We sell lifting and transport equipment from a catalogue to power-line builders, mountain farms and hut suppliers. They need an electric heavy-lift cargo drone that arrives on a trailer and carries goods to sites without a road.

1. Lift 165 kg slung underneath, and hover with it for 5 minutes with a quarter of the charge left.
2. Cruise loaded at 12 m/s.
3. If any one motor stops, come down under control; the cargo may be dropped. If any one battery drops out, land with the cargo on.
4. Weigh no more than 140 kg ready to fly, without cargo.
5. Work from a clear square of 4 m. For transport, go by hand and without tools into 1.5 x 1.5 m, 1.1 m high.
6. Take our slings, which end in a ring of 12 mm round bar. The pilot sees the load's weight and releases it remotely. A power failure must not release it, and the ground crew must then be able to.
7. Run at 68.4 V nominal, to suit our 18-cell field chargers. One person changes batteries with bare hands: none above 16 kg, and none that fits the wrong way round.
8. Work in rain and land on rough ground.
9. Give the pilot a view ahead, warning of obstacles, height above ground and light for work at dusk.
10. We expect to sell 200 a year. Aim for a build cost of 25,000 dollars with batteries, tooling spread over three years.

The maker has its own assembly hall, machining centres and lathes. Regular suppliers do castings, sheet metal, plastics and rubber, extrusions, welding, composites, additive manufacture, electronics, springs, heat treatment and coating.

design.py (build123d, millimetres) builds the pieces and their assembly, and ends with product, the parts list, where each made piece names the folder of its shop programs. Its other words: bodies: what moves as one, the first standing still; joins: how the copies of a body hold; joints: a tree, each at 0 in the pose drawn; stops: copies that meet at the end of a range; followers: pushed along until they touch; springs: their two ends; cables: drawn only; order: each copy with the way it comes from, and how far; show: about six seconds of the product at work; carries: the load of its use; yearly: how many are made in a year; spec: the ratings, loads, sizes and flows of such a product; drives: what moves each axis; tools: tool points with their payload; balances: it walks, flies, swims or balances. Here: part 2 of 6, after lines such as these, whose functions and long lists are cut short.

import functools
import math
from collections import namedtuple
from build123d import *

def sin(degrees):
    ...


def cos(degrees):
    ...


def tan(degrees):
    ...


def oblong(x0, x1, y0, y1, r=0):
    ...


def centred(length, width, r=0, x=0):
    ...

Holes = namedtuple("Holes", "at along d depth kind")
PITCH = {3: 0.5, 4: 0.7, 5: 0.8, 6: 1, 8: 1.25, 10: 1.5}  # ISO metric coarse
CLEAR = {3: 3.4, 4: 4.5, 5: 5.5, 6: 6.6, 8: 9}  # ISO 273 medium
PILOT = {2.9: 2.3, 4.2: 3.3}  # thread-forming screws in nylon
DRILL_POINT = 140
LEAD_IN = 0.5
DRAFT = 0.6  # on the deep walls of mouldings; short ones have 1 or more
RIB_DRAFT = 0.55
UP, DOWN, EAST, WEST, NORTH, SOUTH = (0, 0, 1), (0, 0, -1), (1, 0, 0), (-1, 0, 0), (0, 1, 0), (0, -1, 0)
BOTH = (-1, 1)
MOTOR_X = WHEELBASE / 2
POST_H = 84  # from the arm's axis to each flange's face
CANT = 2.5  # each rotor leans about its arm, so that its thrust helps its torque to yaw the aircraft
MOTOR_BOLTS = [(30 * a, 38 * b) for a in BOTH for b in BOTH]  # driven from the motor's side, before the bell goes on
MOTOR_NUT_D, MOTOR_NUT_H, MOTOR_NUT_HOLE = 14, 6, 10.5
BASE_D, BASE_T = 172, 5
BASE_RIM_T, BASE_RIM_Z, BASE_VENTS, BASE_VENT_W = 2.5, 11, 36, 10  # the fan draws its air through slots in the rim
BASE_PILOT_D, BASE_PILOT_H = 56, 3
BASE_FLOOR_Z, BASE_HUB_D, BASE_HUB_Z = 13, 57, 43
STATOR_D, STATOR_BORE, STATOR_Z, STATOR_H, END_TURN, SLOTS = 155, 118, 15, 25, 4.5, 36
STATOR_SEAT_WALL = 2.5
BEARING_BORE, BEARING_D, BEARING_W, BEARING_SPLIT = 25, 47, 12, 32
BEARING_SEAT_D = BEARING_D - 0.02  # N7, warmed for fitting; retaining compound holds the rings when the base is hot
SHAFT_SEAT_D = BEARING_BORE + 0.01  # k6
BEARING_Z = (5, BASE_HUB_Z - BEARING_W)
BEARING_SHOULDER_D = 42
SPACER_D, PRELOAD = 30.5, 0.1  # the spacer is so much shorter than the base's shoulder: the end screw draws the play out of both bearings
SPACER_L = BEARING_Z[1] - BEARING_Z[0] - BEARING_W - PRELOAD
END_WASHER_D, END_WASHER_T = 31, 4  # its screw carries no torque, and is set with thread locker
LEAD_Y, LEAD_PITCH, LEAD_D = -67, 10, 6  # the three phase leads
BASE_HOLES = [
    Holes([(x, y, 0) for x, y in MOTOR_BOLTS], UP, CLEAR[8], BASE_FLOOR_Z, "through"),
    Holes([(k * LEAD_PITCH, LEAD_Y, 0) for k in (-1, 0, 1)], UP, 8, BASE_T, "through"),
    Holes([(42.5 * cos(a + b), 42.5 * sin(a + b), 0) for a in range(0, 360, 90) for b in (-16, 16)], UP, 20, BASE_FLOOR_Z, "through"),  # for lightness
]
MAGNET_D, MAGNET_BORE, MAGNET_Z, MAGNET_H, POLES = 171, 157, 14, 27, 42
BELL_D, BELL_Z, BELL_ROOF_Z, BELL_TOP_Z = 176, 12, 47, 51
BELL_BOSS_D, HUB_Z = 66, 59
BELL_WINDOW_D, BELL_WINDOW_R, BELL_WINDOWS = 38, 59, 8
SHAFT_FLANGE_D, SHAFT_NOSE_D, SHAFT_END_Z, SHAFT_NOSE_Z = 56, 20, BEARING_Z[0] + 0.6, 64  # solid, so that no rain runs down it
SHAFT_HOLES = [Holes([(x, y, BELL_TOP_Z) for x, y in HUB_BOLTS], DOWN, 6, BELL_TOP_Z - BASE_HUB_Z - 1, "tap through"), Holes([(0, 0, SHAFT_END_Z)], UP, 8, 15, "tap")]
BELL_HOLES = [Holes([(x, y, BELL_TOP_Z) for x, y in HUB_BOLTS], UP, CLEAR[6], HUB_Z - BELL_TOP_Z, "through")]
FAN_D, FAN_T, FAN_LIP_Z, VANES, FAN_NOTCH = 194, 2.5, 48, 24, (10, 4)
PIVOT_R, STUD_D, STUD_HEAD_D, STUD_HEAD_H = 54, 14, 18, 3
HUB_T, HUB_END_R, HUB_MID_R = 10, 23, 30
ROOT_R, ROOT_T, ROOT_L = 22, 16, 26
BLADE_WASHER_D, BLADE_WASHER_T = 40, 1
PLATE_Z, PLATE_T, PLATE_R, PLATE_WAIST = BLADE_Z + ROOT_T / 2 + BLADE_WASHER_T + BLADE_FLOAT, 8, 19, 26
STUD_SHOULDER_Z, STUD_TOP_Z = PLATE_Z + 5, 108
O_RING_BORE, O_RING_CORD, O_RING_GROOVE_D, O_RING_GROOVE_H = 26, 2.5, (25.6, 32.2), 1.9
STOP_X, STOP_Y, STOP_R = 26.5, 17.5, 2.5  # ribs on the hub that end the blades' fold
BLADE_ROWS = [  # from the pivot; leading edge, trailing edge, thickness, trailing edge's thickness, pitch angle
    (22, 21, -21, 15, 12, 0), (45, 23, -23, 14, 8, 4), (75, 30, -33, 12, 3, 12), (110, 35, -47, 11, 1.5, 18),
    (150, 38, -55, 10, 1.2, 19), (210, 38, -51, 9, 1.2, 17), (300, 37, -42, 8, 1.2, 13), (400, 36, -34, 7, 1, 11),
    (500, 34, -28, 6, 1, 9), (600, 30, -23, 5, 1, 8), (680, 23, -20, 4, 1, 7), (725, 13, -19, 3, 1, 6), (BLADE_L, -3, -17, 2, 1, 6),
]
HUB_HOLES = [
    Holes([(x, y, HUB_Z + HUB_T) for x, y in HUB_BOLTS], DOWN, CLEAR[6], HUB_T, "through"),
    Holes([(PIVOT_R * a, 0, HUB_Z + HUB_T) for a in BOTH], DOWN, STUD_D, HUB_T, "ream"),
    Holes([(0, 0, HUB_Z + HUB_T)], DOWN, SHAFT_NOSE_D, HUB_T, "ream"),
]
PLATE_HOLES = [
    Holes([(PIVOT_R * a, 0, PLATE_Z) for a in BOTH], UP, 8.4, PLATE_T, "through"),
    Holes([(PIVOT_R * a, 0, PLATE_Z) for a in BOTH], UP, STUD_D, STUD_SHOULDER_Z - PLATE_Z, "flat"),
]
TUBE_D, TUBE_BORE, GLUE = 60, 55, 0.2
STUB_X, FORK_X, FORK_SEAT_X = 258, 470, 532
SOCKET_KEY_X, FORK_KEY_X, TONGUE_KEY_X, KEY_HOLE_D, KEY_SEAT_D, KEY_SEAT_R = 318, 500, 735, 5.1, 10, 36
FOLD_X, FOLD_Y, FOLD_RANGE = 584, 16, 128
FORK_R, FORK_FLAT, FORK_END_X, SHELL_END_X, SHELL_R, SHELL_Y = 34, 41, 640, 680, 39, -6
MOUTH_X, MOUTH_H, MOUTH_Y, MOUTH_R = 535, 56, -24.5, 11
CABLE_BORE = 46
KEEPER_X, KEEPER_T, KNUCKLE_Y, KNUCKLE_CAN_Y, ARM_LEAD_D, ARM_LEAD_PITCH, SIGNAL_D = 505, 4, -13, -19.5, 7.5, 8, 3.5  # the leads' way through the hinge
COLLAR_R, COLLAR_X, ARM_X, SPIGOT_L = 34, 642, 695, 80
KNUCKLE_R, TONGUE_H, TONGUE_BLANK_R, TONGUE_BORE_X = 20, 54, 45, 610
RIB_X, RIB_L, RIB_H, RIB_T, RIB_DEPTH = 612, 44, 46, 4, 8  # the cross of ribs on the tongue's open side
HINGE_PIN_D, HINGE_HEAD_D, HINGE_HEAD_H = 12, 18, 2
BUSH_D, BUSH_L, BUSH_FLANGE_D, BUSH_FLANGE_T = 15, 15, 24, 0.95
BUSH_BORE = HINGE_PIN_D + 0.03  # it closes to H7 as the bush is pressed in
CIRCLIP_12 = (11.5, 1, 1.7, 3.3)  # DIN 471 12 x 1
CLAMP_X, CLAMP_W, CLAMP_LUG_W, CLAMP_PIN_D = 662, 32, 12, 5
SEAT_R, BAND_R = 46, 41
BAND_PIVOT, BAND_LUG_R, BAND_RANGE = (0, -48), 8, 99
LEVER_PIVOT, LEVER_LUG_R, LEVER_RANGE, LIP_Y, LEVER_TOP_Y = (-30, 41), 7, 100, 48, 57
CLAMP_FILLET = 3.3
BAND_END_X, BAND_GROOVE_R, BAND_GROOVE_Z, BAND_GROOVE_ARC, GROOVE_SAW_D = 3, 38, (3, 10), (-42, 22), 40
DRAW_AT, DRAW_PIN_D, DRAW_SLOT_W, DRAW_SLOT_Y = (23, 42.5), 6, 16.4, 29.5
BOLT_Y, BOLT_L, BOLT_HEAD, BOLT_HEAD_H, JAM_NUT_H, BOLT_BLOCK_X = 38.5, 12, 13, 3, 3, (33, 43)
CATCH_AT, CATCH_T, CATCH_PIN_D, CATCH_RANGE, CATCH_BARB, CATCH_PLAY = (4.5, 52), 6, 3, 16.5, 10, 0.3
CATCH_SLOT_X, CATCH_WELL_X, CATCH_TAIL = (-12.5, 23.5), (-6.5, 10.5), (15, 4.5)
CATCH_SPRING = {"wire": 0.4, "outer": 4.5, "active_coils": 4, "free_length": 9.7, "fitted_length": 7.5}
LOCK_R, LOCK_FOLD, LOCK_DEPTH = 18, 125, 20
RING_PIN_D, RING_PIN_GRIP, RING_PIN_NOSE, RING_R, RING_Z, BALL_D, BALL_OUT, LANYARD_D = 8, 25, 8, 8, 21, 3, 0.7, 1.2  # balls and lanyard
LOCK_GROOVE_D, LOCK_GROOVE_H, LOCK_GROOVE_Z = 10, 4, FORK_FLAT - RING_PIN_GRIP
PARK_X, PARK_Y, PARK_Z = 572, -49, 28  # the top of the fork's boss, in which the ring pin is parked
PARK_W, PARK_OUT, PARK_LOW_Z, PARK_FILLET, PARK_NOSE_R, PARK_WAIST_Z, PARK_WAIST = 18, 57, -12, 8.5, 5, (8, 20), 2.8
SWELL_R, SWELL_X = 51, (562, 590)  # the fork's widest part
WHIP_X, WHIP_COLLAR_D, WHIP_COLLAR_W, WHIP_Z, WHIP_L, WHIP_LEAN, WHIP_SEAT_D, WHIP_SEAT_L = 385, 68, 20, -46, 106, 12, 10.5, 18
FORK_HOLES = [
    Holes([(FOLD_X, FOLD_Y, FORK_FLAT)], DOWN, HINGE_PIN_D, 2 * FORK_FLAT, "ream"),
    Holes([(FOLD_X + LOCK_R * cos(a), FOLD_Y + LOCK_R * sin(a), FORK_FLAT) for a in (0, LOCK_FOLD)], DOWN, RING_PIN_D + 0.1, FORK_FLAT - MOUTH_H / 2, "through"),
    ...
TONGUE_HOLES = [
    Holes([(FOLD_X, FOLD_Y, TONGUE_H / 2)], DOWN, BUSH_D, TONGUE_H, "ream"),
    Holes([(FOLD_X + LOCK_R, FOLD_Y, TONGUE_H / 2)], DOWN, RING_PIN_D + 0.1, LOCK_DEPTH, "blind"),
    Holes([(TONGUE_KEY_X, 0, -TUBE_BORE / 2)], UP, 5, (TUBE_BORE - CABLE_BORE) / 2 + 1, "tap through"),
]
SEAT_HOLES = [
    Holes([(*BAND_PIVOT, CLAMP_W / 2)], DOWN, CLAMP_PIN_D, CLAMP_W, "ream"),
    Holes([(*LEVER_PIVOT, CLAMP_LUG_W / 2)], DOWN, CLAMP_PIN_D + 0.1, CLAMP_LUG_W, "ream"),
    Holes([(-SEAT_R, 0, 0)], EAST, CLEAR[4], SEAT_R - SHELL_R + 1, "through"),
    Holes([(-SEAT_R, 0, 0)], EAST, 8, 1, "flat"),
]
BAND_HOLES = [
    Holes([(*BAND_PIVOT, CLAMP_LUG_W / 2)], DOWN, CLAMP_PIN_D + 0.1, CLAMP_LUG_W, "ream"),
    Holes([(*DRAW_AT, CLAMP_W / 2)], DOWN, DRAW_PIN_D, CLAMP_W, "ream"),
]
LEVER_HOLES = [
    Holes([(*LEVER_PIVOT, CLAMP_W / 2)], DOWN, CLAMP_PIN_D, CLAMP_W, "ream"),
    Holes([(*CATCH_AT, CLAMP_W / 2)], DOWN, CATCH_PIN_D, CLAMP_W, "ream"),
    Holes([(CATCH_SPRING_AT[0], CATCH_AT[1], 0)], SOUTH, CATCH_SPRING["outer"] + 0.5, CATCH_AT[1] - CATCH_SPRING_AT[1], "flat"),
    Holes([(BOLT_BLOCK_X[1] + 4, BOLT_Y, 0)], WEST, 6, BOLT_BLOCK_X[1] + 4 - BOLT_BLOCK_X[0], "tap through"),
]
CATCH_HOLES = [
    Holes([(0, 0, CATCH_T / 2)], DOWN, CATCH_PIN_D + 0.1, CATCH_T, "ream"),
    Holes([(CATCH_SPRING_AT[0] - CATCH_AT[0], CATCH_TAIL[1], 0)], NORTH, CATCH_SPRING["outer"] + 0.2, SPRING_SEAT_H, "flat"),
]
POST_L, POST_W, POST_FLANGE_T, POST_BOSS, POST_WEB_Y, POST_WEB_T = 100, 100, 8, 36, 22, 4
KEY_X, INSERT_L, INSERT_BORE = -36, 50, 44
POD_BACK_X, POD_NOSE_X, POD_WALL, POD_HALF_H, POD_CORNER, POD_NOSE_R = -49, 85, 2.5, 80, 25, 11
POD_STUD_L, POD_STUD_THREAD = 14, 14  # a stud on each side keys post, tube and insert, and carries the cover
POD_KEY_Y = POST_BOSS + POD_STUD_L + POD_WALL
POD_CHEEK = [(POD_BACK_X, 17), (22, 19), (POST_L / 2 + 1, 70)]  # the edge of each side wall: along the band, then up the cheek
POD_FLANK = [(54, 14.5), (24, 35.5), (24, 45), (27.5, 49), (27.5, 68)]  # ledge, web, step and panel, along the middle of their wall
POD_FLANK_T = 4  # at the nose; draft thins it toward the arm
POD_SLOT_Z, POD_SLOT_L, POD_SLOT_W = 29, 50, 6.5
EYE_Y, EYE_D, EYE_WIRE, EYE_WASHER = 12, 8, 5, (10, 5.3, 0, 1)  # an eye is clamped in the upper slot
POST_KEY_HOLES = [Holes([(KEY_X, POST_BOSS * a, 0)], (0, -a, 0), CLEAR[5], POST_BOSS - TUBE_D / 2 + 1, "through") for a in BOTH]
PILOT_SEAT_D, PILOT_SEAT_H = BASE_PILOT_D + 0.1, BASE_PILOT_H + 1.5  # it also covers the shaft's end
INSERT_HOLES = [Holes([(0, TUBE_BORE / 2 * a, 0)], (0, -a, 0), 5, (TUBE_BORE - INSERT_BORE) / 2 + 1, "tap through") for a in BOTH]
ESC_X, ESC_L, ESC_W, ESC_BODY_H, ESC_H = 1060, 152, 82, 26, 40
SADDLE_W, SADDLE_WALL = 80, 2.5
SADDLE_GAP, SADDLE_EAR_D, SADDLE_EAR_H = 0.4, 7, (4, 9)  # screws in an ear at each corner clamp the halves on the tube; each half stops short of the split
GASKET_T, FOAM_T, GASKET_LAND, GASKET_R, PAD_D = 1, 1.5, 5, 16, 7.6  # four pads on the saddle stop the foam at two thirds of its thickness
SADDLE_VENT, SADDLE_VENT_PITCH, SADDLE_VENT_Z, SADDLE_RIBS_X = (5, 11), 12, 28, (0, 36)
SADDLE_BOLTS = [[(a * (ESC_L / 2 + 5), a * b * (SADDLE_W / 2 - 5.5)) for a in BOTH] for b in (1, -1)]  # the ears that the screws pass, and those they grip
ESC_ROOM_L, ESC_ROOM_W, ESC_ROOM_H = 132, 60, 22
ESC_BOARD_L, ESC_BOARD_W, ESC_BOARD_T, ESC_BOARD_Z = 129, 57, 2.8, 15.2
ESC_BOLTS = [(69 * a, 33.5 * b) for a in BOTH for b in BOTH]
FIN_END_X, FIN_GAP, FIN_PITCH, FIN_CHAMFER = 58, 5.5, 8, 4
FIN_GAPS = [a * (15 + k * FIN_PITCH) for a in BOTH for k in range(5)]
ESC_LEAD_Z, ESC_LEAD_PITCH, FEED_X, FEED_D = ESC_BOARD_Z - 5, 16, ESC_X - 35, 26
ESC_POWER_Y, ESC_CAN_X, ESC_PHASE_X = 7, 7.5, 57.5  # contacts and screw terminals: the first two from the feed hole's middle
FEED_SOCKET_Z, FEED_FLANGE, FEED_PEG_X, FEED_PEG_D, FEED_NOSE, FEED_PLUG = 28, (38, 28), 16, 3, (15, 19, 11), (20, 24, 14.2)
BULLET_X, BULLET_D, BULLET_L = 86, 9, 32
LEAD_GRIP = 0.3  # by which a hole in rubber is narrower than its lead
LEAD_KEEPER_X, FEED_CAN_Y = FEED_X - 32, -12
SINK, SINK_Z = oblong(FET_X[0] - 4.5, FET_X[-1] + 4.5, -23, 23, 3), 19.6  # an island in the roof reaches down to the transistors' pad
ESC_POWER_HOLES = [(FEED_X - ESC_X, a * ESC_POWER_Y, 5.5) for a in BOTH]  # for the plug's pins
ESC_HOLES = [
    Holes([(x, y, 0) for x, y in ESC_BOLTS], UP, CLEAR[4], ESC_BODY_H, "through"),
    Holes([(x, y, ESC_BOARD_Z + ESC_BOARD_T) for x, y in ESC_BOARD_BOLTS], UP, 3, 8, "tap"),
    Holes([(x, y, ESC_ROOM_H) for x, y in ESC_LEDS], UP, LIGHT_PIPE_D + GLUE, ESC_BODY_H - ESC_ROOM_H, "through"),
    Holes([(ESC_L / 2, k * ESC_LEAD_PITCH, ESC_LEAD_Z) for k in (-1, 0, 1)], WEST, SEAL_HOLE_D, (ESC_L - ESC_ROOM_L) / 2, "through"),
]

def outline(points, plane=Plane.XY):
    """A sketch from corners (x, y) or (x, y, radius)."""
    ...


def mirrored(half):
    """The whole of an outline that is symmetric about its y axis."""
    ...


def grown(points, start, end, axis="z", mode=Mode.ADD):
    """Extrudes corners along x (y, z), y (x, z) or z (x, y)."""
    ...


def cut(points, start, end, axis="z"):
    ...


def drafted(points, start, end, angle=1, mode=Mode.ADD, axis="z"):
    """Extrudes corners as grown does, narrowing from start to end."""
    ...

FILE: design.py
def inset_by(points, by):
    """The corners of an outline, moved inward."""
    spots = [Vector(*p[:2]) for p in points]
    turn = math.copysign(1, sum(a.cross(b).Z for a, b in zip(spots, spots[1:] + spots[:1])))
    corners = []
    for k, point in enumerate(points):
        come, go = (spots[k] - spots[k - 1]).normalized(), (spots[(k + 1) % len(spots)] - spots[k]).normalized()
        at = spots[k] + Vector(0, 0, turn).cross(come + go) * (by / (1 + come.dot(go)))
        radius = point[2] if len(point) > 2 else 0
        corners.append((at.X, at.Y, radius and max(radius - by * turn * math.copysign(1, come.cross(go).Z), 0.5)))
    return corners


def cones(at, along, d, length, mode=Mode.ADD):
    """Bosses and bores with 1 degree of draft."""
    with Locations(*[Plane(p, z_dir=along) for p in at]):
        Cone(d / 2, d / 2 - length * tan(1), length, align=(Align.CENTER, Align.CENTER, Align.MIN), mode=mode)


def turned(points, axis="z", mode=Mode.ADD):
    """Revolves corners (radius, place along the axis) about x or z."""
    revolve(outline(points, Plane.XZ if axis == "z" else Plane.YX), Axis.Z if axis == "z" else Axis.X, mode=mode)


def pegs(at, along, d, length, mode=Mode.ADD):
    with Locations(*[Plane(p, z_dir=along) for p in at]):
        Cylinder(d / 2, length, align=(Align.CENTER, Align.CENTER, Align.MIN), mode=mode)


def drilled(rows):
    """Cuts rows of holes. A blind thread has three pitches of core hole under it, and a blind hole ends in the drill's point."""
    for at, along, d, depth, kind in rows:
        pegs(at, along, d, depth, Mode.SUBTRACT)
        if kind == "tap":
            d, depth = round(d - PITCH[d], 2), depth + 3 * PITCH[d]
            pegs(at, along, d, depth, Mode.SUBTRACT)
        if kind in ("tap", "blind"):
            with Locations(*[Plane(Vector(p) + Vector(along) * depth, z_dir=along) for p in at]):
                Cone(d / 2, 0, d / 2 / tan(DRILL_POINT / 2), align=(Align.CENTER, Align.CENTER, Align.MIN), mode=Mode.SUBTRACT)


def round_corners(sketch, spots, r):
    """Rounds the corners of a sketch that lie nearest the given spots."""
    fillet([sketch.vertices().sort_by_distance((*spot, 0))[0] for spot in spots], r)


def ring(outer, bore, z0, z1):
    with BuildPart() as part:
        turned(oblong(bore / 2, outer / 2, z0, z1))
    return part.part


def facing(at, along):
    """The place of a screw whose head bears at this point, with its shank along this way."""
    return Plane(at, z_dir=-Vector(along)).location


@functools.cache
def make_screw(kind, d, length):
    """ISO 4762 cap screw, ISO 7380 button screw, or pan head thread-forming screw."""
    head, high = {"ISO4762": {3: (5.5, 3), 4: (7, 4), 5: (8.5, 5), 6: (10, 6), 8: (13, 8)},
                  "ISO7380": {3: (5.7, 1.65), 4: (7.6, 2.2), 5: (9.5, 2.75), 6: (10.5, 3.3), 8: (14, 4.4), 10: (17.5, 5.5)},
                  "TAPPING": {2.9: (5.5, 2.4), 4.2: (8, 3.5)}}[kind][d]
    crown = [(head / 2, 0.9 * high), (0.45 * head, high)] if kind == "ISO4762" else [(head / 2, 0.2 * high), (0.42 * head, 0.6 * high), (0.27 * head, high)]
    tip = [(0.1 * d, -length), (d / 2, 0.8 * d - length)] if kind == "TAPPING" else [(0.4 * d, -length), (d / 2, 0.1 * d - length)]
    with BuildPart() as screw:
        turned([(0, -length), *tip, (d / 2, 0), (head / 2, 0), *crown, (0, high)])
        with BuildSketch(Plane.XY.offset(high)):
            RegularPolygon((0.4 if kind == "ISO4762" else 0.3) * d, 6, major_radius=False)
        extrude(amount=-0.55 * high, mode=Mode.SUBTRACT)
    return screw.part


def make_dowel(d, length):
    """ISO 2338."""
    with BuildPart() as dowel:
        Cylinder(d / 2, length, align=(Align.CENTER, Align.CENTER, Align.MIN))
        chamfer(dowel.edges().filter_by(GeomType.CIRCLE), d / 10)
    return dowel.part


def make_circlip(groove, thick, wide, lug):
    """DIN 471, seated on the floor of its groove."""
    with BuildPart() as clip:
        with BuildSketch():
            with Locations((0, 0.2 * wide)):
                Circle(groove / 2 + 0.8 * wide)
            with Locations((0, -groove / 2)):
                Rectangle(groove / 2, 2 * lug)
            Circle(groove / 2 + lug, mode=Mode.INTERSECT)
            Circle(groove / 2, mode=Mode.SUBTRACT)
            Rectangle(groove / 6, groove, align=(Align.CENTER, Align.MAX), mode=Mode.SUBTRACT)
        extrude(amount=thick)
    return clip.part


BASE_PROFILE = [
    (BEARING_D / 2 + LEAD_IN, -BASE_PILOT_H), (BASE_PILOT_D / 2 - LEAD_IN, -BASE_PILOT_H), (BASE_PILOT_D / 2, LEAD_IN - BASE_PILOT_H), (BASE_PILOT_D / 2, 0),
    (BASE_D / 2 - 2, 0), (BASE_D / 2, 2), (BASE_D / 2, BASE_RIM_Z), (STATOR_BORE / 2 + 2, BASE_RIM_Z), (STATOR_BORE / 2 + 2, STATOR_Z),
    (STATOR_BORE / 2 - 0.05, STATOR_Z), (STATOR_BORE / 2 - 0.05, BASE_HUB_Z - LEAD_IN), (STATOR_BORE / 2 - 0.05 - LEAD_IN, BASE_HUB_Z),
    (BEARING_D / 2 + LEAD_IN, BASE_HUB_Z), (BEARING_SEAT_D / 2, BASE_HUB_Z - LEAD_IN), (BEARING_SEAT_D / 2, BEARING_Z[1]), (BEARING_SHOULDER_D / 2, BEARING_Z[1]),
    (BEARING_SHOULDER_D / 2, BEARING_Z[0] + BEARING_W), (BEARING_SEAT_D / 2, BEARING_Z[0] + BEARING_W), (BEARING_SEAT_D / 2, LEAD_IN - BASE_PILOT_H),
]
BASE_TROUGH_R = (STATOR_BORE / 2 + 2, BASE_D / 2 - BASE_RIM_T)


def make_motor_base():
    with BuildPart() as base:
        turned(BASE_PROFILE)
        turned(oblong(BASE_HUB_D / 2, STATOR_BORE / 2 - STATOR_SEAT_WALL, BASE_FLOOR_Z, BASE_HUB_Z), mode=Mode.SUBTRACT)
        turned(oblong(*BASE_TROUGH_R, BASE_T, BASE_RIM_Z), mode=Mode.SUBTRACT)
        with BuildSketch(Plane.XY.offset(BASE_T)):
            with PolarLocations(BASE_D / 2, BASE_VENTS):
                Rectangle(4 * BASE_RIM_T, BASE_VENT_W)
        extrude(amount=BASE_RIM_Z - BASE_T, mode=Mode.SUBTRACT)
        drilled(BASE_HOLES)
    return base.part


def make_stator():
    inner, outer, top = STATOR_BORE / 2, STATOR_D / 2, STATOR_Z + STATOR_H
    with BuildPart() as stator:
        with BuildSketch(Plane.XY.offset(STATOR_Z)):
            Circle(outer)
            Circle(inner, mode=Mode.SUBTRACT)
            with PolarLocations(outer, SLOTS):
                Rectangle(4, 3, mode=Mode.SUBTRACT)
        extrude(amount=STATOR_H)
        turned(oblong(inner + 4, outer - 3, STATOR_Z - END_TURN, top + END_TURN, 2))
    return stator.part


def make_magnet_ring():
    with BuildPart() as magnets:
        with BuildSketch(Plane.XY.offset(MAGNET_Z)):
            Circle(MAGNET_D / 2)
            Circle(MAGNET_BORE / 2, mode=Mode.SUBTRACT)
            with PolarLocations(MAGNET_BORE / 2, POLES):
                Rectangle(7, 2, mode=Mode.SUBTRACT)
        extrude(amount=MAGNET_H)
    return magnets.part


BELL_PROFILE = [
    (MAGNET_D / 2 + 0.05 + LEAD_IN, BELL_Z), (BELL_D / 2 - LEAD_IN, BELL_Z), (BELL_D / 2, BELL_Z + LEAD_IN), (BELL_D / 2, BELL_TOP_Z - LEAD_IN),
    (BELL_D / 2 - LEAD_IN, BELL_TOP_Z),
    (BELL_BOSS_D / 2, BELL_TOP_Z), (BELL_BOSS_D / 2, HUB_Z - LEAD_IN), (BELL_BOSS_D / 2 - LEAD_IN, HUB_Z), (SHAFT_NOSE_D / 2, HUB_Z),
    (SHAFT_NOSE_D / 2, BELL_TOP_Z + LEAD_IN), (SHAFT_NOSE_D / 2 + LEAD_IN, BELL_TOP_Z), (SHAFT_FLANGE_D / 2 + 1, BELL_TOP_Z), (SHAFT_FLANGE_D / 2 + 1, BELL_ROOF_Z),
    (MAGNET_D / 2 - 1.5, BELL_ROOF_Z), (MAGNET_D / 2 - 1.5, MAGNET_Z + MAGNET_H), (MAGNET_D / 2 + 0.05, MAGNET_Z + MAGNET_H), (MAGNET_D / 2 + 0.05, BELL_Z + LEAD_IN),
]


def make_bell():
    with BuildPart() as bell:
        turned(BELL_PROFILE)
        with BuildSketch(Plane.XY.offset(BELL_ROOF_Z)):
            with PolarLocations(BELL_WINDOW_R, BELL_WINDOWS, start_angle=180 / BELL_WINDOWS):
                Circle(BELL_WINDOW_D / 2)
        extrude(amount=BELL_TOP_Z - BELL_ROOF_Z, mode=Mode.SUBTRACT)
        drilled(BELL_HOLES)
    return bell.part


SHAFT_PROFILE = [
    (0, SHAFT_END_Z), (SHAFT_SEAT_D / 2 - LEAD_IN, SHAFT_END_Z), (SHAFT_SEAT_D / 2, SHAFT_END_Z + LEAD_IN), (SHAFT_SEAT_D / 2, BASE_HUB_Z),
    (BEARING_SPLIT / 2 - 1, BASE_HUB_Z), (BEARING_SPLIT / 2 - 1, BASE_HUB_Z + 1), (SHAFT_FLANGE_D / 2, BASE_HUB_Z + 1), (SHAFT_FLANGE_D / 2, BELL_TOP_Z),
    (SHAFT_NOSE_D / 2 - 0.01, BELL_TOP_Z), (SHAFT_NOSE_D / 2 - 0.01, SHAFT_NOSE_Z - LEAD_IN), (SHAFT_NOSE_D / 2 - LEAD_IN, SHAFT_NOSE_Z),
    (0, SHAFT_NOSE_Z),
]


def make_motor_shaft():
    with BuildPart() as shaft:
        turned(SHAFT_PROFILE)
        drilled(SHAFT_HOLES)
    return shaft.part


SPACER_BORE = BEARING_BORE + 0.1


def make_bearing_spacer():
    with BuildPart() as spacer:
        turned(oblong(SPACER_BORE / 2, SPACER_D / 2, 0, SPACER_L))
    return spacer.part


def make_shaft_washer():
    with BuildPart() as washer:
        turned(oblong(CLEAR[8] / 2, END_WASHER_D / 2, -END_WASHER_T, 0))
    return washer.part


def make_motor_nut():
    with BuildPart() as nut:
        turned([(4, -2), (MOTOR_NUT_HOLE / 2 + 0.03, -2), (MOTOR_NUT_HOLE / 2 + 0.03, 0), (MOTOR_NUT_D / 2, 0), (MOTOR_NUT_D / 2, MOTOR_NUT_H), (4, MOTOR_NUT_H)])
    return nut.part


def make_fan_cover():
    rim, under, studs = FAN_D / 2, HUB_Z - FAN_T, [(PIVOT_R * a, 0) for a in BOTH]
    with BuildPart() as fan:
        turned([(BELL_BOSS_D / 2 + 0.3, HUB_Z), (BELL_BOSS_D / 2 + 0.3, under), (rim - FAN_T - 0.2, under, 1), (rim - 2, FAN_LIP_Z), (rim, FAN_LIP_Z),
                (rim - 0.3, HUB_Z, 1.5)])
        with BuildSketch(Plane.XY.offset(under)):
            with PolarLocations(rim - 1.5, VANES, start_angle=180 / VANES):
                Rectangle(29, 1.7, align=(Align.MAX, Align.CENTER))
        extrude(amount=BELL_TOP_Z - under, taper=1)
        with BuildSketch(Plane.XY.offset(FAN_LIP_Z)):
            with PolarLocations(rim - 1, VANES):
                Rectangle(8, FAN_NOTCH[0])
        extrude(amount=FAN_NOTCH[1], taper=3, mode=Mode.SUBTRACT)
        cones([(*stud, under) for stud in studs], DOWN, STUD_HEAD_D + 5, under - BELL_TOP_Z)  # the studs' heads drive the fan
        cones([(*stud, BELL_TOP_Z) for stud in studs], UP, STUD_HEAD_D + 0.7, HUB_Z - BELL_TOP_Z, Mode.SUBTRACT)
    return fan.part


def make_hub_bar():
    with BuildPart() as hub:
        with BuildSketch(Plane.XY.offset(HUB_Z)) as plan:
            SlotCenterToCenter(2 * PIVOT_R, 2 * HUB_END_R)
            Circle(HUB_MID_R)
            round_corners(plan, [(20 * a, HUB_END_R * b) for a in BOTH for b in BOTH], 12)
        extrude(amount=HUB_T)
        with BuildSketch(Plane.XY.offset(HUB_Z + HUB_T)):
            with GridLocations(2 * STOP_X, 0, 2, 1):
                SlotCenterToCenter(2 * STOP_Y, 2 * STOP_R, rotation=90)
        extrude(amount=ROOT_T + BLADE_WASHER_T)
        drilled(HUB_HOLES)
    return hub.part


def make_clamp_plate():
    with BuildPart() as plate:
        with BuildSketch(Plane.XY.offset(PLATE_Z)) as plan:
            Rectangle(2 * PIVOT_R, PLATE_WAIST)
            with GridLocations(2 * PIVOT_R, 0, 2, 1):
                Circle(PLATE_R)
            round_corners(plan, [(40 * a, PLATE_WAIST / 2 * b) for a in BOTH for b in BOTH], 12)
            SlotOverall(60, 14, mode=Mode.SUBTRACT)
        extrude(amount=PLATE_T)
        with BuildSketch(Plane.XY.offset(PLATE_Z)):
            with GridLocations(2 * PIVOT_R, 0, 2, 1):
                Circle(O_RING_GROOVE_D[1] / 2)
                Circle(O_RING_GROOVE_D[0] / 2, mode=Mode.SUBTRACT)
        extrude(amount=O_RING_GROOVE_H, mode=Mode.SUBTRACT)
        drilled(PLATE_HOLES)
    return plate.part


def make_blade_ring():
    with BuildPart() as o_ring:
        Torus((O_RING_BORE + O_RING_CORD) / 2, O_RING_CORD / 2)
    return o_ring.part


STUD_PROFILE = [
    (0, HUB_Z - STUD_HEAD_H), (STUD_HEAD_D / 2, HUB_Z - STUD_HEAD_H), (STUD_HEAD_D / 2, HUB_Z), (STUD_D / 2 + 0.02, HUB_Z), (STUD_D / 2 + 0.02, HUB_Z + HUB_T - 1),
    (STUD_D / 2 - 0.03, HUB_Z + HUB_T - 0.5), (STUD_D / 2 - 0.03, STUD_SHOULDER_Z - LEAD_IN), (STUD_D / 2 - LEAD_IN, STUD_SHOULDER_Z),
    (4, STUD_SHOULDER_Z), (4, STUD_TOP_Z - 1), (3, STUD_TOP_Z), (0, STUD_TOP_Z),
]
STUD_RELIEF = (3.2, STUD_SHOULDER_Z, STUD_SHOULDER_Z + 3)


def make_blade_stud():
    with BuildPart() as stud:
        turned(STUD_PROFILE)
        turned(oblong(STUD_RELIEF[0], STUD_D, *STUD_RELIEF[1:]), mode=Mode.SUBTRACT)
    return stud.part


def make_locknut():
    """ISO 7040 M8."""
    with BuildPart() as nut:
        with BuildSketch():
            RegularPolygon(6.5, 6, major_radius=False)
        extrude(amount=6.8)
        turned([(0, 6.8), (6.1, 6.8), (5.2, 9.2), (0, 9.2)])
        Hole(4)
    return nut.part


def aerofoil(hand, x, lead, trail, thick, edge, pitch):
    def point(f, side):
        half = edge / 2 * f ** 0.5 + (thick - 0.55 * edge) * 1.3 * f ** 0.5 * (1 - f)
        y = lead + (trail - lead) * f
        return hand * y, y * tan(pitch) + side * half + 0.15 * (lead - trail) * f * (1 - f) * min(pitch / 8, 1)

    stations = (0.02, 0.1, 0.3, 0.6, 1)
    points = [*(point(f, 1) for f in reversed(stations)), point(0, 0), *(point(f, -1) for f in stations)]
    with BuildSketch(Plane.YZ.offset(x)) as section:
        with BuildLine():
            Spline(*points)
            Line(points[-1], points[0])
        make_face()
    return section.sketch

def make_blade(hand):
    """hand 1 turns anticlockwise seen from above."""
    sections = [aerofoil(hand, *row) for row in BLADE_ROWS]
    with BuildPart() as blade:
        loft(sections)
        with BuildSketch():
            Circle(ROOT_R)
            Rectangle(ROOT_L, 2 * ROOT_R, align=(Align.MIN, Align.CENTER))
            Circle(STUD_D / 2, mode=Mode.SUBTRACT)
        extrude(amount=ROOT_T / 2, both=True)
    return blade.part


def make_stub_tube():
    with BuildPart() as tube:
        turned(oblong(TUBE_BORE / 2, TUBE_D / 2, STUB_X, FORK_SEAT_X), "x")
        pegs([(WHIP_X, 0, 0)], SOUTH, 8, TUBE_D, Mode.SUBTRACT)  # for the whip's lead, on the neutral axis
        pegs([(x, 0, 0) for x in (SOCKET_KEY_X, FORK_KEY_X)], DOWN, KEY_HOLE_D, TUBE_D, Mode.SUBTRACT)
    return tube.part


def make_arm_tube():
    with BuildPart() as tube:
        turned(oblong(TUBE_BORE / 2, TUBE_D / 2, ARM_X, MOTOR_X + POST_L / 2), "x")
        pegs([(FEED_X, -TUBE_D, 0)], NORTH, FEED_D, 2 * TUBE_D, Mode.SUBTRACT)  # the controllers' leads leave on the neutral axis
        pegs([(MOTOR_X + KEY_X, -TUBE_D, 0)], NORTH, KEY_HOLE_D, 2 * TUBE_D, Mode.SUBTRACT)
        pegs([(TONGUE_KEY_X, 0, 0)], DOWN, KEY_HOLE_D, TUBE_D, Mode.SUBTRACT)
    return tube.part


FORK_PROFILE = [
    ((TUBE_D + GLUE) / 2 + LEAD_IN, FORK_X), (FORK_R - 1, FORK_X), (FORK_R, FORK_X + 1), (FORK_R, FORK_X + 14, 60), (SWELL_R, SWELL_X[0] - 13, 100),
    (SWELL_R, SWELL_X[1] + 12, 80), (SHELL_R, FORK_END_X + 2, 10), (SHELL_R, SHELL_END_X),
    (COLLAR_R + 0.02, SHELL_END_X), (COLLAR_R + 0.02, FORK_END_X), (CABLE_BORE / 2, FORK_END_X), (CABLE_BORE / 2, FORK_SEAT_X),
    ((TUBE_D + GLUE) / 2, FORK_SEAT_X), ((TUBE_D + GLUE) / 2, FORK_X + LEAD_IN),
]
FORK_MOUTH = oblong(MOUTH_X, FORK_END_X + MOUTH_R, -MOUTH_H / 2, MOUTH_H / 2, MOUTH_R)


PARK_NOSE = oblong(PARK_X - PARK_W / 2, PARK_X + PARK_W / 2, -PARK_OUT, 0, PARK_NOSE_R)
PARK_SECTION = [(0, PARK_LOW_Z), (-PARK_OUT, PARK_LOW_Z), (-PARK_OUT, PARK_Z, 2), (0, PARK_Z)]
PARK_GROOVE = oblong(PARK_X - PARK_W, PARK_X + PARK_W, *PARK_WAIST_Z)


def make_fork():
    coves = [(-math.sqrt((SWELL_R + PARK_FILLET - 0.1) ** 2 - z ** 2), z) for z in (PARK_LOW_Z - PARK_FILLET, PARK_Z + PARK_FILLET)]
    with BuildSketch() as section:
        add(outline([(0, 0), coves[0], (coves[0][0], PARK_LOW_Z), *PARK_SECTION[1:3], (coves[1][0], PARK_Z), coves[1]]))
        with Locations(*coves):
            Circle(PARK_FILLET, mode=Mode.SUBTRACT)
    with BuildPart() as boss:
        extrude(Plane.YZ.offset(PARK_X - PARK_W / 2) * section.sketch, PARK_W)
        grown(PARK_NOSE, -SWELL_R, SWELL_R, mode=Mode.INTERSECT)
        cut(PARK_GROOVE, -PARK_OUT, PARK_WAIST - PARK_OUT, "y")
    with BuildPart() as fork:
        turned(FORK_PROFILE, "x")
        add(boss.part)
        pegs([(FORK_SEAT_X, 0, 0)], EAST, CABLE_BORE, FORK_END_X - FORK_SEAT_X, Mode.SUBTRACT)
        grown(oblong(FORK_X, SHELL_END_X, -60, 60), -FORK_FLAT, FORK_FLAT, mode=Mode.INTERSECT)
        cut(FORK_MOUTH, MOUTH_Y, 60, "y")
        cut(oblong(FORK_END_X, SHELL_END_X, -60, 60), SHELL_Y, 60, "y")
        drilled(FORK_HOLES)
        pegs([(PARK_X, PARK_Y, PARK_Z - RING_PIN_GRIP)], DOWN, LOCK_GROOVE_D, LOCK_GROOVE_H, Mode.SUBTRACT)
    return fork.part


TONGUE_PROFILE = [
    (0, FOLD_X - KNUCKLE_R - 1), (TONGUE_BLANK_R, FOLD_X - KNUCKLE_R - 1), (TONGUE_BLANK_R, COLLAR_X - 14), (COLLAR_R, COLLAR_X - 2), (COLLAR_R, ARM_X - 3),
    (COLLAR_R - 3, ARM_X),
    ((TUBE_BORE - GLUE) / 2, ARM_X), ((TUBE_BORE - GLUE) / 2, ARM_X + SPIGOT_L - 1), ((TUBE_BORE - GLUE) / 2 - 1, ARM_X + SPIGOT_L),
    (CABLE_BORE / 2, ARM_X + SPIGOT_L), (CABLE_BORE / 2, TONGUE_BORE_X), (0, TONGUE_BORE_X),
]
TONGUE_PLAN = [
    (FOLD_X - KNUCKLE_R, FOLD_Y - KNUCKLE_R, KNUCKLE_R), (TONGUE_BORE_X + 1, FOLD_Y - KNUCKLE_R, 9), (TONGUE_BORE_X + 10, MOUTH_Y + 0.5, 4),
    (COLLAR_X + 13, MOUTH_Y + 0.5, 8.5), (COLLAR_X + 13, -60),
    (ARM_X + SPIGOT_L, -60), (ARM_X + SPIGOT_L, FOLD_Y + KNUCKLE_R), (FOLD_X - KNUCKLE_R, FOLD_Y + KNUCKLE_R, KNUCKLE_R),
]
RIB_SLANT = math.degrees(math.atan2(RIB_H, RIB_L))
RIB_POCKETS = [
    *[[(RIB_X + a * RIB_T / 2 / sin(RIB_SLANT), 0, 2.2), *[(RIB_X + a * RIB_L / 2, b * (RIB_H / 2 - RIB_T / 2 / cos(RIB_SLANT)), 2.2) for b in BOTH]] for a in BOTH],
    *[[(RIB_X, a * RIB_T / 2 / cos(RIB_SLANT), 2.2), *[(RIB_X + b * (RIB_L / 2 - RIB_T / 2 / sin(RIB_SLANT)), a * RIB_H / 2, 2.2) for b in BOTH]] for a in BOTH],
]


def make_tongue():
    side = FOLD_Y + KNUCKLE_R
    with BuildPart() as tongue:
        turned(TONGUE_PROFILE, "x")
        grown(TONGUE_PLAN, -60, 60, mode=Mode.INTERSECT)
        for a in BOTH:
            cut(oblong(FORK_X, COLLAR_X, -60, 60), a * TONGUE_H / 2, a * 60)
        for pocket in RIB_POCKETS:
            cut(pocket, side - RIB_DEPTH, side, "y")
        drilled(TONGUE_HOLES)
        pegs([(FOLD_X + LOCK_R, FOLD_Y, LOCK_GROOVE_Z)], DOWN, LOCK_GROOVE_D, LOCK_GROOVE_H, Mode.SUBTRACT)
    return tongue.part


BUSH_PROFILE = [
    (BUSH_BORE / 2, -BUSH_L), (BUSH_D / 2 - LEAD_IN, -BUSH_L), (BUSH_D / 2 + 0.02, 1 - BUSH_L), (BUSH_D / 2 + 0.02, 0),
    (BUSH_FLANGE_D / 2, 0), (BUSH_FLANGE_D / 2, BUSH_FLANGE_T), (BUSH_BORE / 2, BUSH_FLANGE_T),
]


def make_hinge_bush():
    with BuildPart() as bush:
        turned(BUSH_PROFILE)
    return bush.part


def keeper(leads, length, turn, signal_y):
    """A rubber disc in a tube's bore that grips the leads: slots for the power leads, a hole for CAN."""
    with BuildPart() as disc:
        with BuildSketch():
            Circle((TUBE_BORE - GLUE) / 2)
            with Locations(*leads):
                SlotCenterToCenter(length, ARM_LEAD_D - LEAD_GRIP, rotation=turn, mode=Mode.SUBTRACT)
            with Locations((signal_y, 0)):
                Circle((SIGNAL_D - LEAD_GRIP) / 2, mode=Mode.SUBTRACT)
        extrude(amount=KEEPER_T)
    return disc.part


def make_cable_keeper():
    """In the stub: folding draws on the slack in the arm, and not on the bus bars."""
    return keeper([(KNUCKLE_Y, 0)], 3 * ARM_LEAD_PITCH, 90, KNUCKLE_CAN_Y)


def make_lead_keeper():
    """Beyond the slack: it keeps the pull off the controllers' sockets."""
    return keeper([(0, a * ESC_POWER_Y) for a in BOTH], ARM_LEAD_PITCH, 0, FEED_CAN_Y)


HINGE_PIN_PROFILE = [
    (0, -FORK_FLAT - 5), (HINGE_PIN_D / 2 - 1, -FORK_FLAT - 5), (HINGE_PIN_D / 2 - 0.02, -FORK_FLAT - 4), (HINGE_PIN_D / 2 - 0.02, FORK_FLAT - 7),
    (HINGE_PIN_D / 2 + 0.02, FORK_FLAT - 6), (HINGE_PIN_D / 2 + 0.02, FORK_FLAT),  # pressed into the upper ear
    (HINGE_HEAD_D / 2, FORK_FLAT), (HINGE_HEAD_D / 2, FORK_FLAT + HINGE_HEAD_H - LEAD_IN), (HINGE_HEAD_D / 2 - LEAD_IN, FORK_FLAT + HINGE_HEAD_H),
    (0, FORK_FLAT + HINGE_HEAD_H),
]
HINGE_GROOVE = (CIRCLIP_12[0] / 2, -FORK_FLAT - CIRCLIP_12[1] - 0.2, -FORK_FLAT - 0.1)


def make_hinge_pin():
    with BuildPart() as pin:
        turned(HINGE_PIN_PROFILE)
        turned(oblong(HINGE_GROOVE[0], HINGE_PIN_D, *HINGE_GROOVE[1:]), mode=Mode.SUBTRACT)
    return pin.part


# The clamp's pieces are drawn across the arm: their x is the arm's y, their y is up.
SEAT_SLOT_X, LEVER_SLOT_X = BAND_PIVOT[0] - BAND_LUG_R - 1, LEVER_PIVOT[0] + LEVER_LUG_R + 6
SEAT_CHEEK = [(LEVER_PIVOT[0] + x, LEVER_PIVOT[1] + y, r) for x, y, r in [(-30, -8, 0), (-11, -9, 6), (11, -6.5, 4), (30, 11.5, 0), (30, 20, 0), (-30, 20, 0)]]
BAND_CHEEK = [(BAND_PIVOT[0] + x, BAND_PIVOT[1] + y, r) for x, y, r in [(-20, 10, 0), (BAND_LUG_R + 2, 10, 6), (30, -2, 0), (30, -20, 0), (-20, -20, 0)]]


def make_clamp_seat():
    (hx, hy), (lx, ly) = BAND_PIVOT, LEVER_PIVOT
    with BuildPart() as seat:
        with BuildSketch() as wide:
            Circle(SEAT_R)
            with Locations((SHELL_Y, 0)):
                Rectangle(100, 100, align=(Align.MIN, Align.CENTER), mode=Mode.SUBTRACT)
            add(outline([(-24, -36), (-15, hy - BAND_LUG_R, 4), (hx + BAND_LUG_R, hy - BAND_LUG_R, BAND_LUG_R), (hx + BAND_LUG_R, hy + 6, 7),
                         (SHELL_Y - 1, hy + 10), (SHELL_Y - 1, -30)]))
            Circle(SHELL_R, mode=Mode.SUBTRACT)
            with Locations(LEVER_PIVOT):
                Circle(LEVER_LUG_R)
            round_corners(wide, [(-22, -40), (lx - 2, ly - 7), (lx + 7, ly - 1)], CLAMP_FILLET)
        extrude(amount=CLAMP_W / 2, both=True)
        for a in BOTH:
            cut(SEAT_CHEEK, a * CLAMP_LUG_W / 2, a * CLAMP_W)
        cut(oblong(SEAT_SLOT_X, 20, -70, -30), -CLAMP_LUG_W / 2 - 0.2, CLAMP_LUG_W / 2 + 0.2)
        drilled(SEAT_HOLES)
    return seat.part


DRAW_SLOT = oblong(DRAW_SLOT_Y, LEVER_TOP_Y + 3, -DRAW_SLOT_W / 2, DRAW_SLOT_W / 2, 5)
CATCH_POCKET = oblong(36.5, CATCH_AT[1] - CATCH_BARB + CATCH_PLAY, -5.5, 5.5, 2.1)
CATCH_POCKET_X = BAND_END_X + 3


def make_clamp_band():
    (hx, hy), horn = BAND_PIVOT, DRAW_AT[0] + 5
    with BuildPart() as band:
        with BuildSketch() as plan:
            Circle(BAND_R)
            with Locations((BAND_END_X, 0)):
                Rectangle(100, 100, align=(Align.MAX, Align.CENTER), mode=Mode.SUBTRACT)
            add(outline([(BAND_END_X, 20), (horn, 20), (horn, LIP_Y, 5), (BAND_END_X, LIP_Y, 1)]))
            add(outline([(hx - BAND_LUG_R, hy + 4, 8), (hx - BAND_LUG_R, hy - BAND_LUG_R, BAND_LUG_R), (hx + BAND_LUG_R, hy - BAND_LUG_R, 1),
                         (hx + BAND_LUG_R, hy), (22, -30), (1, -30), (1, 0.5 - COLLAR_R)]))
            Circle(COLLAR_R, mode=Mode.SUBTRACT)
            round_corners(plan, [(horn, 30), (17, -37), (hx + BAND_LUG_R, hy)], CLAMP_FILLET)
        extrude(amount=CLAMP_W / 2, both=True)
        with BuildSketch(*[Plane.XY.offset(z) for z in (BAND_GROOVE_Z[0], -BAND_GROOVE_Z[1])]):
            with BuildLine(mode=Mode.PRIVATE) as arc:
                CenterArc((0, 0), BAND_GROOVE_R + GROOVE_SAW_D / 2, BAND_GROOVE_ARC[0], BAND_GROOVE_ARC[1] - BAND_GROOVE_ARC[0])
            SlotArc(arc.edge(), GROOVE_SAW_D)
        extrude(amount=BAND_GROOVE_Z[1] - BAND_GROOVE_Z[0], dir=UP, mode=Mode.SUBTRACT)
        for a in BOTH:
            cut(BAND_CHEEK, a * CLAMP_LUG_W / 2, a * CLAMP_W)
        cut(DRAW_SLOT, DRAW_AT[0], BAND_R, "x")
        cut(CATCH_POCKET, 0, CATCH_POCKET_X, "x")
        drilled(BAND_HOLES)
    return band.part


CATCH_SLOT, CATCH_WELL = (oblong(*ends, -CATCH_T / 2 - 0.2, CATCH_T / 2 + 0.2, 2.6) for ends in (CATCH_SLOT_X, CATCH_WELL_X))


def make_clamp_lever():
    (lx, ly), r, (inner, outer) = LEVER_PIVOT, LEVER_LUG_R, BOLT_BLOCK_X
    with BuildPart() as lever:
        grown([
            (lx - r, ly - r, r), (lx + r, ly - r, r), (lx + r + 2, LIP_Y, 5), (inner, LIP_Y, CLAMP_FILLET), (inner, BOLT_Y - 7, 2), (outer, BOLT_Y - 7, 3),
            (outer, BOLT_Y + 4, CLAMP_FILLET), (56, BOLT_Y + 4, 1.5), (56, BOLT_Y + 8, 1.5), (30, LEVER_TOP_Y, 30), (lx + 8, LEVER_TOP_Y, 16), (lx - r, ly + r, 1),
        ], -CLAMP_W / 2, CLAMP_W / 2)
        cut(oblong(lx - 20, LEVER_SLOT_X, 20, 70), -CLAMP_LUG_W / 2 - 0.2, CLAMP_LUG_W / 2 + 0.2)
        cut(CATCH_SLOT, CATCH_AT[1], LEVER_TOP_Y, "y")
        cut(CATCH_WELL, LIP_Y, CATCH_AT[1], "y")
        drilled(LEVER_HOLES)
    return lever.part


def make_lever_catch():
    """Its pivot is the origin. The heel stops it when the lever is open; the barb's ramp lets it click over the band."""
    (tail, lift), barb, r = CATCH_TAIL, -CATCH_BARB, 1.6
    with BuildPart() as catch:
        grown([
            (-14, 0, 0.5), (-5.2, 0, r), (-5.2, barb - 5, 0.8), (-3.5, barb - 5, 0.8), (0.5, barb - 0.8), (0.5, barb), (-2.5, barb, r), (-2.5, -3.4, r),
            (3.4, -3.4, 3.4), (3.4, lift, r), (tail, lift), (tail, lift + 4, 1.5), (6, lift + 4, 6), (-1, 5, 8), (-14, 4, 2),
        ], -CATCH_T / 2, CATCH_T / 2)
        drilled(CATCH_HOLES)
    return catch.part


def make_spring(sizes):
    with BuildPart() as spring:
        turned(oblong(sizes["outer"] / 2 - sizes["wire"], sizes["outer"] / 2, 0, sizes["fitted_length"]))
    return spring.part


def make_catch_spring():
    return make_spring(CATCH_SPRING)


def make_hexagon(flats, high, d, length=0):
    """A nut, or with a length a bolt."""
    with BuildPart() as hexagon:
        with BuildSketch():
            RegularPolygon(flats / 2, 6, major_radius=False)
        extrude(amount=high)
        if length:
            pegs([(0, 0, 0)], DOWN, d, length)
        else:
            Hole(d / 2)
    return hexagon.part


def make_ring_pin():
    """The button in its head lets the two balls sink in."""
    r, tip = RING_PIN_D / 2, -RING_PIN_GRIP - RING_PIN_NOSE
    with BuildPart() as pin:
        turned([(0, tip), (r - 1, tip), (r, tip + 1), (r, 0), (5, 0), (5, 2), (2.5, 3.5), (2.5, 15), (1.5, 15), (1.5, 17), (0, 17)])
        with Locations(*[(0, a * (r + BALL_OUT - BALL_D / 2), -RING_PIN_GRIP - 1.3) for a in BOTH]):
            Sphere(BALL_D / 2, rotation=(0, 90, 0))
        with Locations((0, 0, RING_Z)):
            Torus(RING_R, 0.9, rotation=(90, 0, 0))
    return pin.part


def make_whip_collar():
    half, bore, out = WHIP_COLLAR_W / 2, (TUBE_D + GLUE) / 2 - 0.05, WHIP_COLLAR_D / 2
    lean = half * tan(DRAFT)
    with BuildPart() as collar:
        turned([(0, -half), (out - lean, -half, 2), (out, 0), (out - lean, half, 2), (0, half)], "x")
        pegs([(0, 0, WHIP_Z)], UP, 16, 20)
        turned([(0, -half), (bore + lean, -half), (bore, 0), (bore + lean, half), (0, half)], "x", Mode.SUBTRACT)
        cones([(0, 0, WHIP_Z)], UP, WHIP_SEAT_D, WHIP_SEAT_L, Mode.SUBTRACT)
    return collar.part


def make_whip():
    with BuildPart() as whip:
        turned([(0, -12), (6, -12, 2), (6, 0), (5, 0), (5, 12), (0, 12)])
        with Locations(Plane((0, 0, -6), z_dir=(sin(WHIP_LEAN), cos(WHIP_LEAN), 0))):  # an elbow: its y hangs down
            Cone(4.8, 3.2, WHIP_L, align=(Align.CENTER, Align.CENTER, Align.MIN))
    return whip.part


def on_flange(y, drop=0, side=1):
    """(y, z) of a point that lies y along a canted flange and drop under its face."""
    return y * cos(CANT) + drop * sin(CANT), side * (POST_H + y * sin(CANT) - drop * cos(CANT))


def under_flange(y):
    return POST_H - POST_FLANGE_T / cos(CANT) + y * tan(CANT)


POST_QUARTERS = [[(POST_BOSS * b, 14, 12), (POST_WEB_Y * b, 31, 5), (POST_WEB_Y * b, under_flange(POST_WEB_Y * b), 5),
                  (*on_flange(POST_W / 2 * b, POST_FLANGE_T), 1), (*on_flange(POST_W / 2 * b), 1)] for b in BOTH]
POST_HALF = POST_QUARTERS[1] + POST_QUARTERS[0][::-1]
POST_SECTION = POST_HALF + [(y, -z, r) for y, z, r in reversed(POST_HALF)]
POST_VOID_Y = POST_WEB_Y - POST_WEB_T
POST_VOIDS = [[(-POST_VOID_Y, a * (POST_BOSS - 1), 4), (POST_VOID_Y, a * (POST_BOSS - 1), 4),
               *[(y, a * under_flange(y), 4) for y in (POST_VOID_Y, -POST_VOID_Y)]] for a in BOTH]
POST_HOLES = [Holes([(x, *on_flange(y, 0, a)) for x, y in MOTOR_BOLTS], (0, sin(CANT), -a * cos(CANT)), MOTOR_NUT_HOLE, POST_FLANGE_T, "through") for a in BOTH]


def make_motor_post():
    with BuildPart() as post:
        grown(POST_SECTION, -POST_L / 2, POST_L / 2, "x")
        for void in POST_VOIDS:
            cut(void, -POST_L / 2, POST_L / 2, "x")
        pegs([(-POST_L / 2, 0, 0)], EAST, TUBE_D + GLUE, POST_L, Mode.SUBTRACT)
        for a, row in zip(BOTH, POST_HOLES):
            pegs([(0, 0, POST_H * a)], row.along, PILOT_SEAT_D, PILOT_SEAT_H, Mode.SUBTRACT)
        drilled(POST_HOLES + POST_KEY_HOLES)
    return post.part


INSERT_PROFILE = [
    (INSERT_BORE / 2, -INSERT_L / 2), ((TUBE_BORE - GLUE) / 2 - 1, -INSERT_L / 2), ((TUBE_BORE - GLUE) / 2, 1 - INSERT_L / 2),
    ((TUBE_BORE - GLUE) / 2, INSERT_L / 2), (INSERT_BORE / 2, INSERT_L / 2),
]


def make_tube_insert():
    with BuildPart() as insert:
        turned(INSERT_PROFILE, "x")
        drilled(INSERT_HOLES)
    return insert.part


def pod_solid(wall):
    """The cover as a solid, or with a wall the room inside."""
    half = POD_KEY_Y + (KEY_X - POD_BACK_X) * tan(DRAFT) - wall
    with BuildPart() as solid:
        drafted(centred(2 * half, 2 * (POD_HALF_H - wall) + 1, POD_CORNER - wall), POD_BACK_X, POD_NOSE_X - wall, DRAFT, axis="x")
        fillet(solid.edges().group_by(Axis.X)[-1], POD_NOSE_R - wall)
    return solid.part


def pod_flanks():
    """The four stepped walls that lie over the post's boss and webs."""
    line = [Vector(*point) for point in POD_FLANK]
    ways = [(b - a).normalized() for a, b in zip(line, line[1:])]
    aside = [Vector(UP).cross(a + b) * (POD_FLANK_T / 2 / (1 + a.dot(b))) for a, b in zip(ways[:1] + ways, ways + ways[-1:])]
    section = [p + n for p, n in zip(line, aside)] + [p - n for p, n in zip(line, aside)][::-1]
    within = pod_solid(0)
    with BuildPart() as flanks:
        for a in BOTH:
            for b in BOTH:
                drafted([(a * p.X, b * p.Y) for p in section], POD_NOSE_X - 1, POD_BACK_X, RIB_DRAFT, axis="x")
        add(within, mode=Mode.INTERSECT)
    return flanks.part


def make_tie_eye():
    with BuildPart() as eye:
        turned([(0, -10), (2.5, -10), (2.5, 0), (5, 0), (5, 2), (2, 5), (2, 10), (0, 10)])
        with Locations((0, 0, 10 + (EYE_D + EYE_WIRE) / 2)):
            Torus((EYE_D + EYE_WIRE) / 2, EYE_WIRE / 2, rotation=(0, 90, 90))
    return eye.part


EYE_PLACE = Plane((MOTOR_X + POD_NOSE_X, EYE_Y, POD_SLOT_Z), x_dir=UP, z_dir=EAST).location
EYE_INSIDE = EYE_PLACE * facing((0, 0, -POD_WALL), UP)


POD_HOLES = [Holes([(KEY_X, a * (POD_KEY_Y + 0.5), 0)], (0, -a, 0), CLEAR[5], POD_WALL + 1, "through") for a in BOTH]


def pod_moulding():
    outside, room, flanks, (x, _) = pod_solid(0), pod_solid(POD_WALL), pod_flanks(), POD_CHEEK[-1]
    with BuildPart() as cover:
        add(outside)
        add(room, mode=Mode.SUBTRACT)
        for b in BOTH:
            cut([(u, b * z) for u, z in [*POD_CHEEK, (x, POST_H), (POD_BACK_X, POST_H)]], -POST_W, POST_W, "y")
        add(flanks)
        for b in BOTH:
            drafted(oblong(-POD_SLOT_L / 2, POD_SLOT_L / 2, b * POD_SLOT_Z - POD_SLOT_W / 2, b * POD_SLOT_Z + POD_SLOT_W / 2, 3), POD_NOSE_X - POD_WALL, POD_NOSE_X,
                    2, Mode.SUBTRACT, "x")
    return cover.part


def make_pod_cover():
    moulding = pod_moulding()
    with BuildPart() as cover:
        add(moulding)
        drilled(POD_HOLES)
    return cover.part


def make_post_stud():
    with BuildPart() as stud:
        with BuildSketch():
            RegularPolygon(4, 6, major_radius=False)
        extrude(amount=POD_STUD_L)
        pegs([(0, 0, 0)], DOWN, 5, POD_STUD_THREAD)
        pegs([(0, 0, POD_STUD_L)], DOWN, 5, 10, Mode.SUBTRACT)
    return stud.part


def saddle_solid(wall):
    """One half of the saddle, z = 0 on the tube's axis; with a wall, the room inside."""
    with BuildPart() as solid:
        drafted(oblong(wall - ESC_L / 2, ESC_L / 2 - wall, wall - SADDLE_W / 2, SADDLE_W / 2 - wall, 5 - wall), SADDLE_GAP, SADDLE_W / 2 - wall)
    return solid.part


def make_saddle():
    outside, room, face = saddle_solid(0), saddle_solid(SADDLE_WALL), SADDLE_W / 2
    roof, feed = face - SADDLE_WALL, FEED_X - ESC_X
    with BuildPart() as saddle:
        add(outside)
        add(room, mode=Mode.SUBTRACT)
        for x in SADDLE_RIBS_X:
            drafted(oblong(x - 1.1, x + 1.1, 1.5 - face, face - 1.5), roof, 10)
        cones([(feed, 0, roof)], DOWN, FEED_D + 4.5, 12)
        for x, y in ESC_BOLTS:
            drafted(oblong(x - math.copysign(4, x), x + math.copysign(4.8, x), y - math.copysign(4, y), y + math.copysign(4.3, y), 2), roof, face - 12)
        cones([(feed, 0, 0)], UP, FEED_D + 1.4, face, Mode.SUBTRACT)
        for spots, high, d in zip(SADDLE_BOLTS, SADDLE_EAR_H, (3.3, PILOT[2.9] + 0.2)):
            cones([(x, y, SADDLE_GAP) for x, y in spots], UP, SADDLE_EAR_D, high - SADDLE_GAP)
            for x, y in spots:
                drafted(oblong(math.copysign(ESC_L / 2 - 2, x), x, y - 1.7, y + 1.7), SADDLE_GAP, high)
            cones([(x, y, high) for x, y in spots], DOWN, d, high, Mode.SUBTRACT)
        pegs([(-ESC_L / 2, 0, 0)], EAST, TUBE_D, ESC_L, Mode.SUBTRACT)
        cones([(x, y, face) for x, y in ESC_BOLTS], UP, PAD_D, GASKET_T)
        cones([(feed + a * FEED_PEG_X, 0, face) for a in BOTH], UP, FEED_PEG_D, GASKET_T)
        cones([(x, y, face + GASKET_T) for x, y in ESC_BOLTS], DOWN, CLEAR[4], GASKET_T, Mode.SUBTRACT)
        cones([(x, y, face - 12) for x, y in ESC_BOLTS], UP, PILOT[4.2] + 0.2, 12, Mode.SUBTRACT)
        for a in BOTH:
            with BuildSketch(Plane.XZ.offset(a * face)):
                with Locations((0, SADDLE_VENT_Z)):
                    with GridLocations(SADDLE_VENT_PITCH, 0, 10, 1):
                        Rectangle(*SADDLE_VENT)
            extrude(amount=-a * (SADDLE_WALL + 1), mode=Mode.SUBTRACT)
    return saddle.part


ESC_ROOM = oblong(-ESC_ROOM_L / 2, ESC_ROOM_L / 2, -ESC_ROOM_W / 2, ESC_ROOM_W / 2, 6.5)
ESC_ROOF = mirrored([(x, b * y, r) for b in BOTH for x, y, r in [(51, ESC_ROOM_W / 2, 4.5), (51, 20.8, 4), (ESC_ROOM_L / 2, 20.8, 4.5)][::-b]])

def make_esc_housing():
    top = ESC_BOARD_Z + ESC_BOARD_T
    with BuildPart() as housing:
        grown(oblong(-ESC_L / 2, ESC_L / 2, -ESC_W / 2, ESC_W / 2, 6), 0, ESC_BODY_H)
        grown(oblong(-FIN_END_X, FIN_END_X, -ESC_W / 2, ESC_W / 2), ESC_BODY_H, ESC_H)
        chamfer(housing.edges().group_by(Axis.Z)[-1].filter_by(Axis.X), FIN_CHAMFER)
        with BuildSketch(Plane.XY.offset(ESC_BODY_H)):
            with Locations(*[(x, 0) for x in FIN_GAPS]):
                Rectangle(FIN_GAP, ESC_W)
        extrude(amount=ESC_H - ESC_BODY_H, mode=Mode.SUBTRACT)
        cut(ESC_ROOM, 0, top)
        cut(ESC_ROOF, top, ESC_ROOM_H)
        grown(SINK, SINK_Z, ESC_ROOM_H)
        drilled(ESC_HOLES)
    return housing.part


ESC_GASKET, ESC_GASKET_WINDOW = centred(ESC_ROOM_L + 2 * GASKET_LAND, ESC_ROOM_W + 2 * GASKET_LAND, GASKET_R), centred(FEED_FLANGE[0] + 0.6, FEED_FLANGE[1] + 0.6, 4, FEED_X - ESC_X)


def make_esc_gasket():
    """Drawn free. It shuts the housing inside the screws, round the feed socket's flange."""
    with BuildPart() as gasket:
        grown(ESC_GASKET, 0, FOAM_T)
        cut(ESC_GASKET_WINDOW, 0, FOAM_T)
    return gasket.part


def make_feed_socket():
    """z = 0 on the tube's axis. The leads' crimped contacts click into it from behind."""
    face = SADDLE_W / 2
    with BuildPart() as socket:
        pegs([(0, 0, FEED_SOCKET_Z)], UP, FEED_D - 0.4, face - FEED_SOCKET_Z)
        grown(centred(*FEED_FLANGE, 4), face, face + GASKET_T)
        grown(centred(*FEED_NOSE[:2], 2), face + GASKET_T, face + GASKET_T + FEED_NOSE[2])
        chamfer(socket.edges().group_by(Axis.Z)[-1], 1.5)
        pegs([(a * FEED_PEG_X, 0, face) for a in BOTH], UP, FEED_PEG_D + 0.2, GASKET_T, Mode.SUBTRACT)
    return socket.part


def make_feed_plug():
    """z = 0 on the board's underside."""
    with BuildPart() as plug:
        grown(centred(*FEED_PLUG[:2], 3), -FEED_PLUG[2], 0)
        cut(centred(FEED_NOSE[0] + 0.4, FEED_NOSE[1] + 0.4, 2), -FEED_PLUG[2], FEED_NOSE[2] + 0.5 - ESC_BOARD_Z)
        for _, y, d in ESC_POWER_HOLES:
            pegs([(0, y, 0)], UP, d - 0.2, ESC_BOARD_T)
    return plug.part


def make_phase_connector():
    with BuildPart() as pair:
        turned([(LEAD_D / 2, 0), (BULLET_D / 2 - 1, 0), (BULLET_D / 2, 4), (BULLET_D / 2, BULLET_L / 2 - 0.5), (BULLET_D / 2 - 0.5, BULLET_L / 2),
                (BULLET_D / 2, BULLET_L / 2 + 0.5), (BULLET_D / 2, BULLET_L - 4), (BULLET_D / 2 - 1, BULLET_L), (LEAD_D / 2, BULLET_L)], "x")
    return pair.part
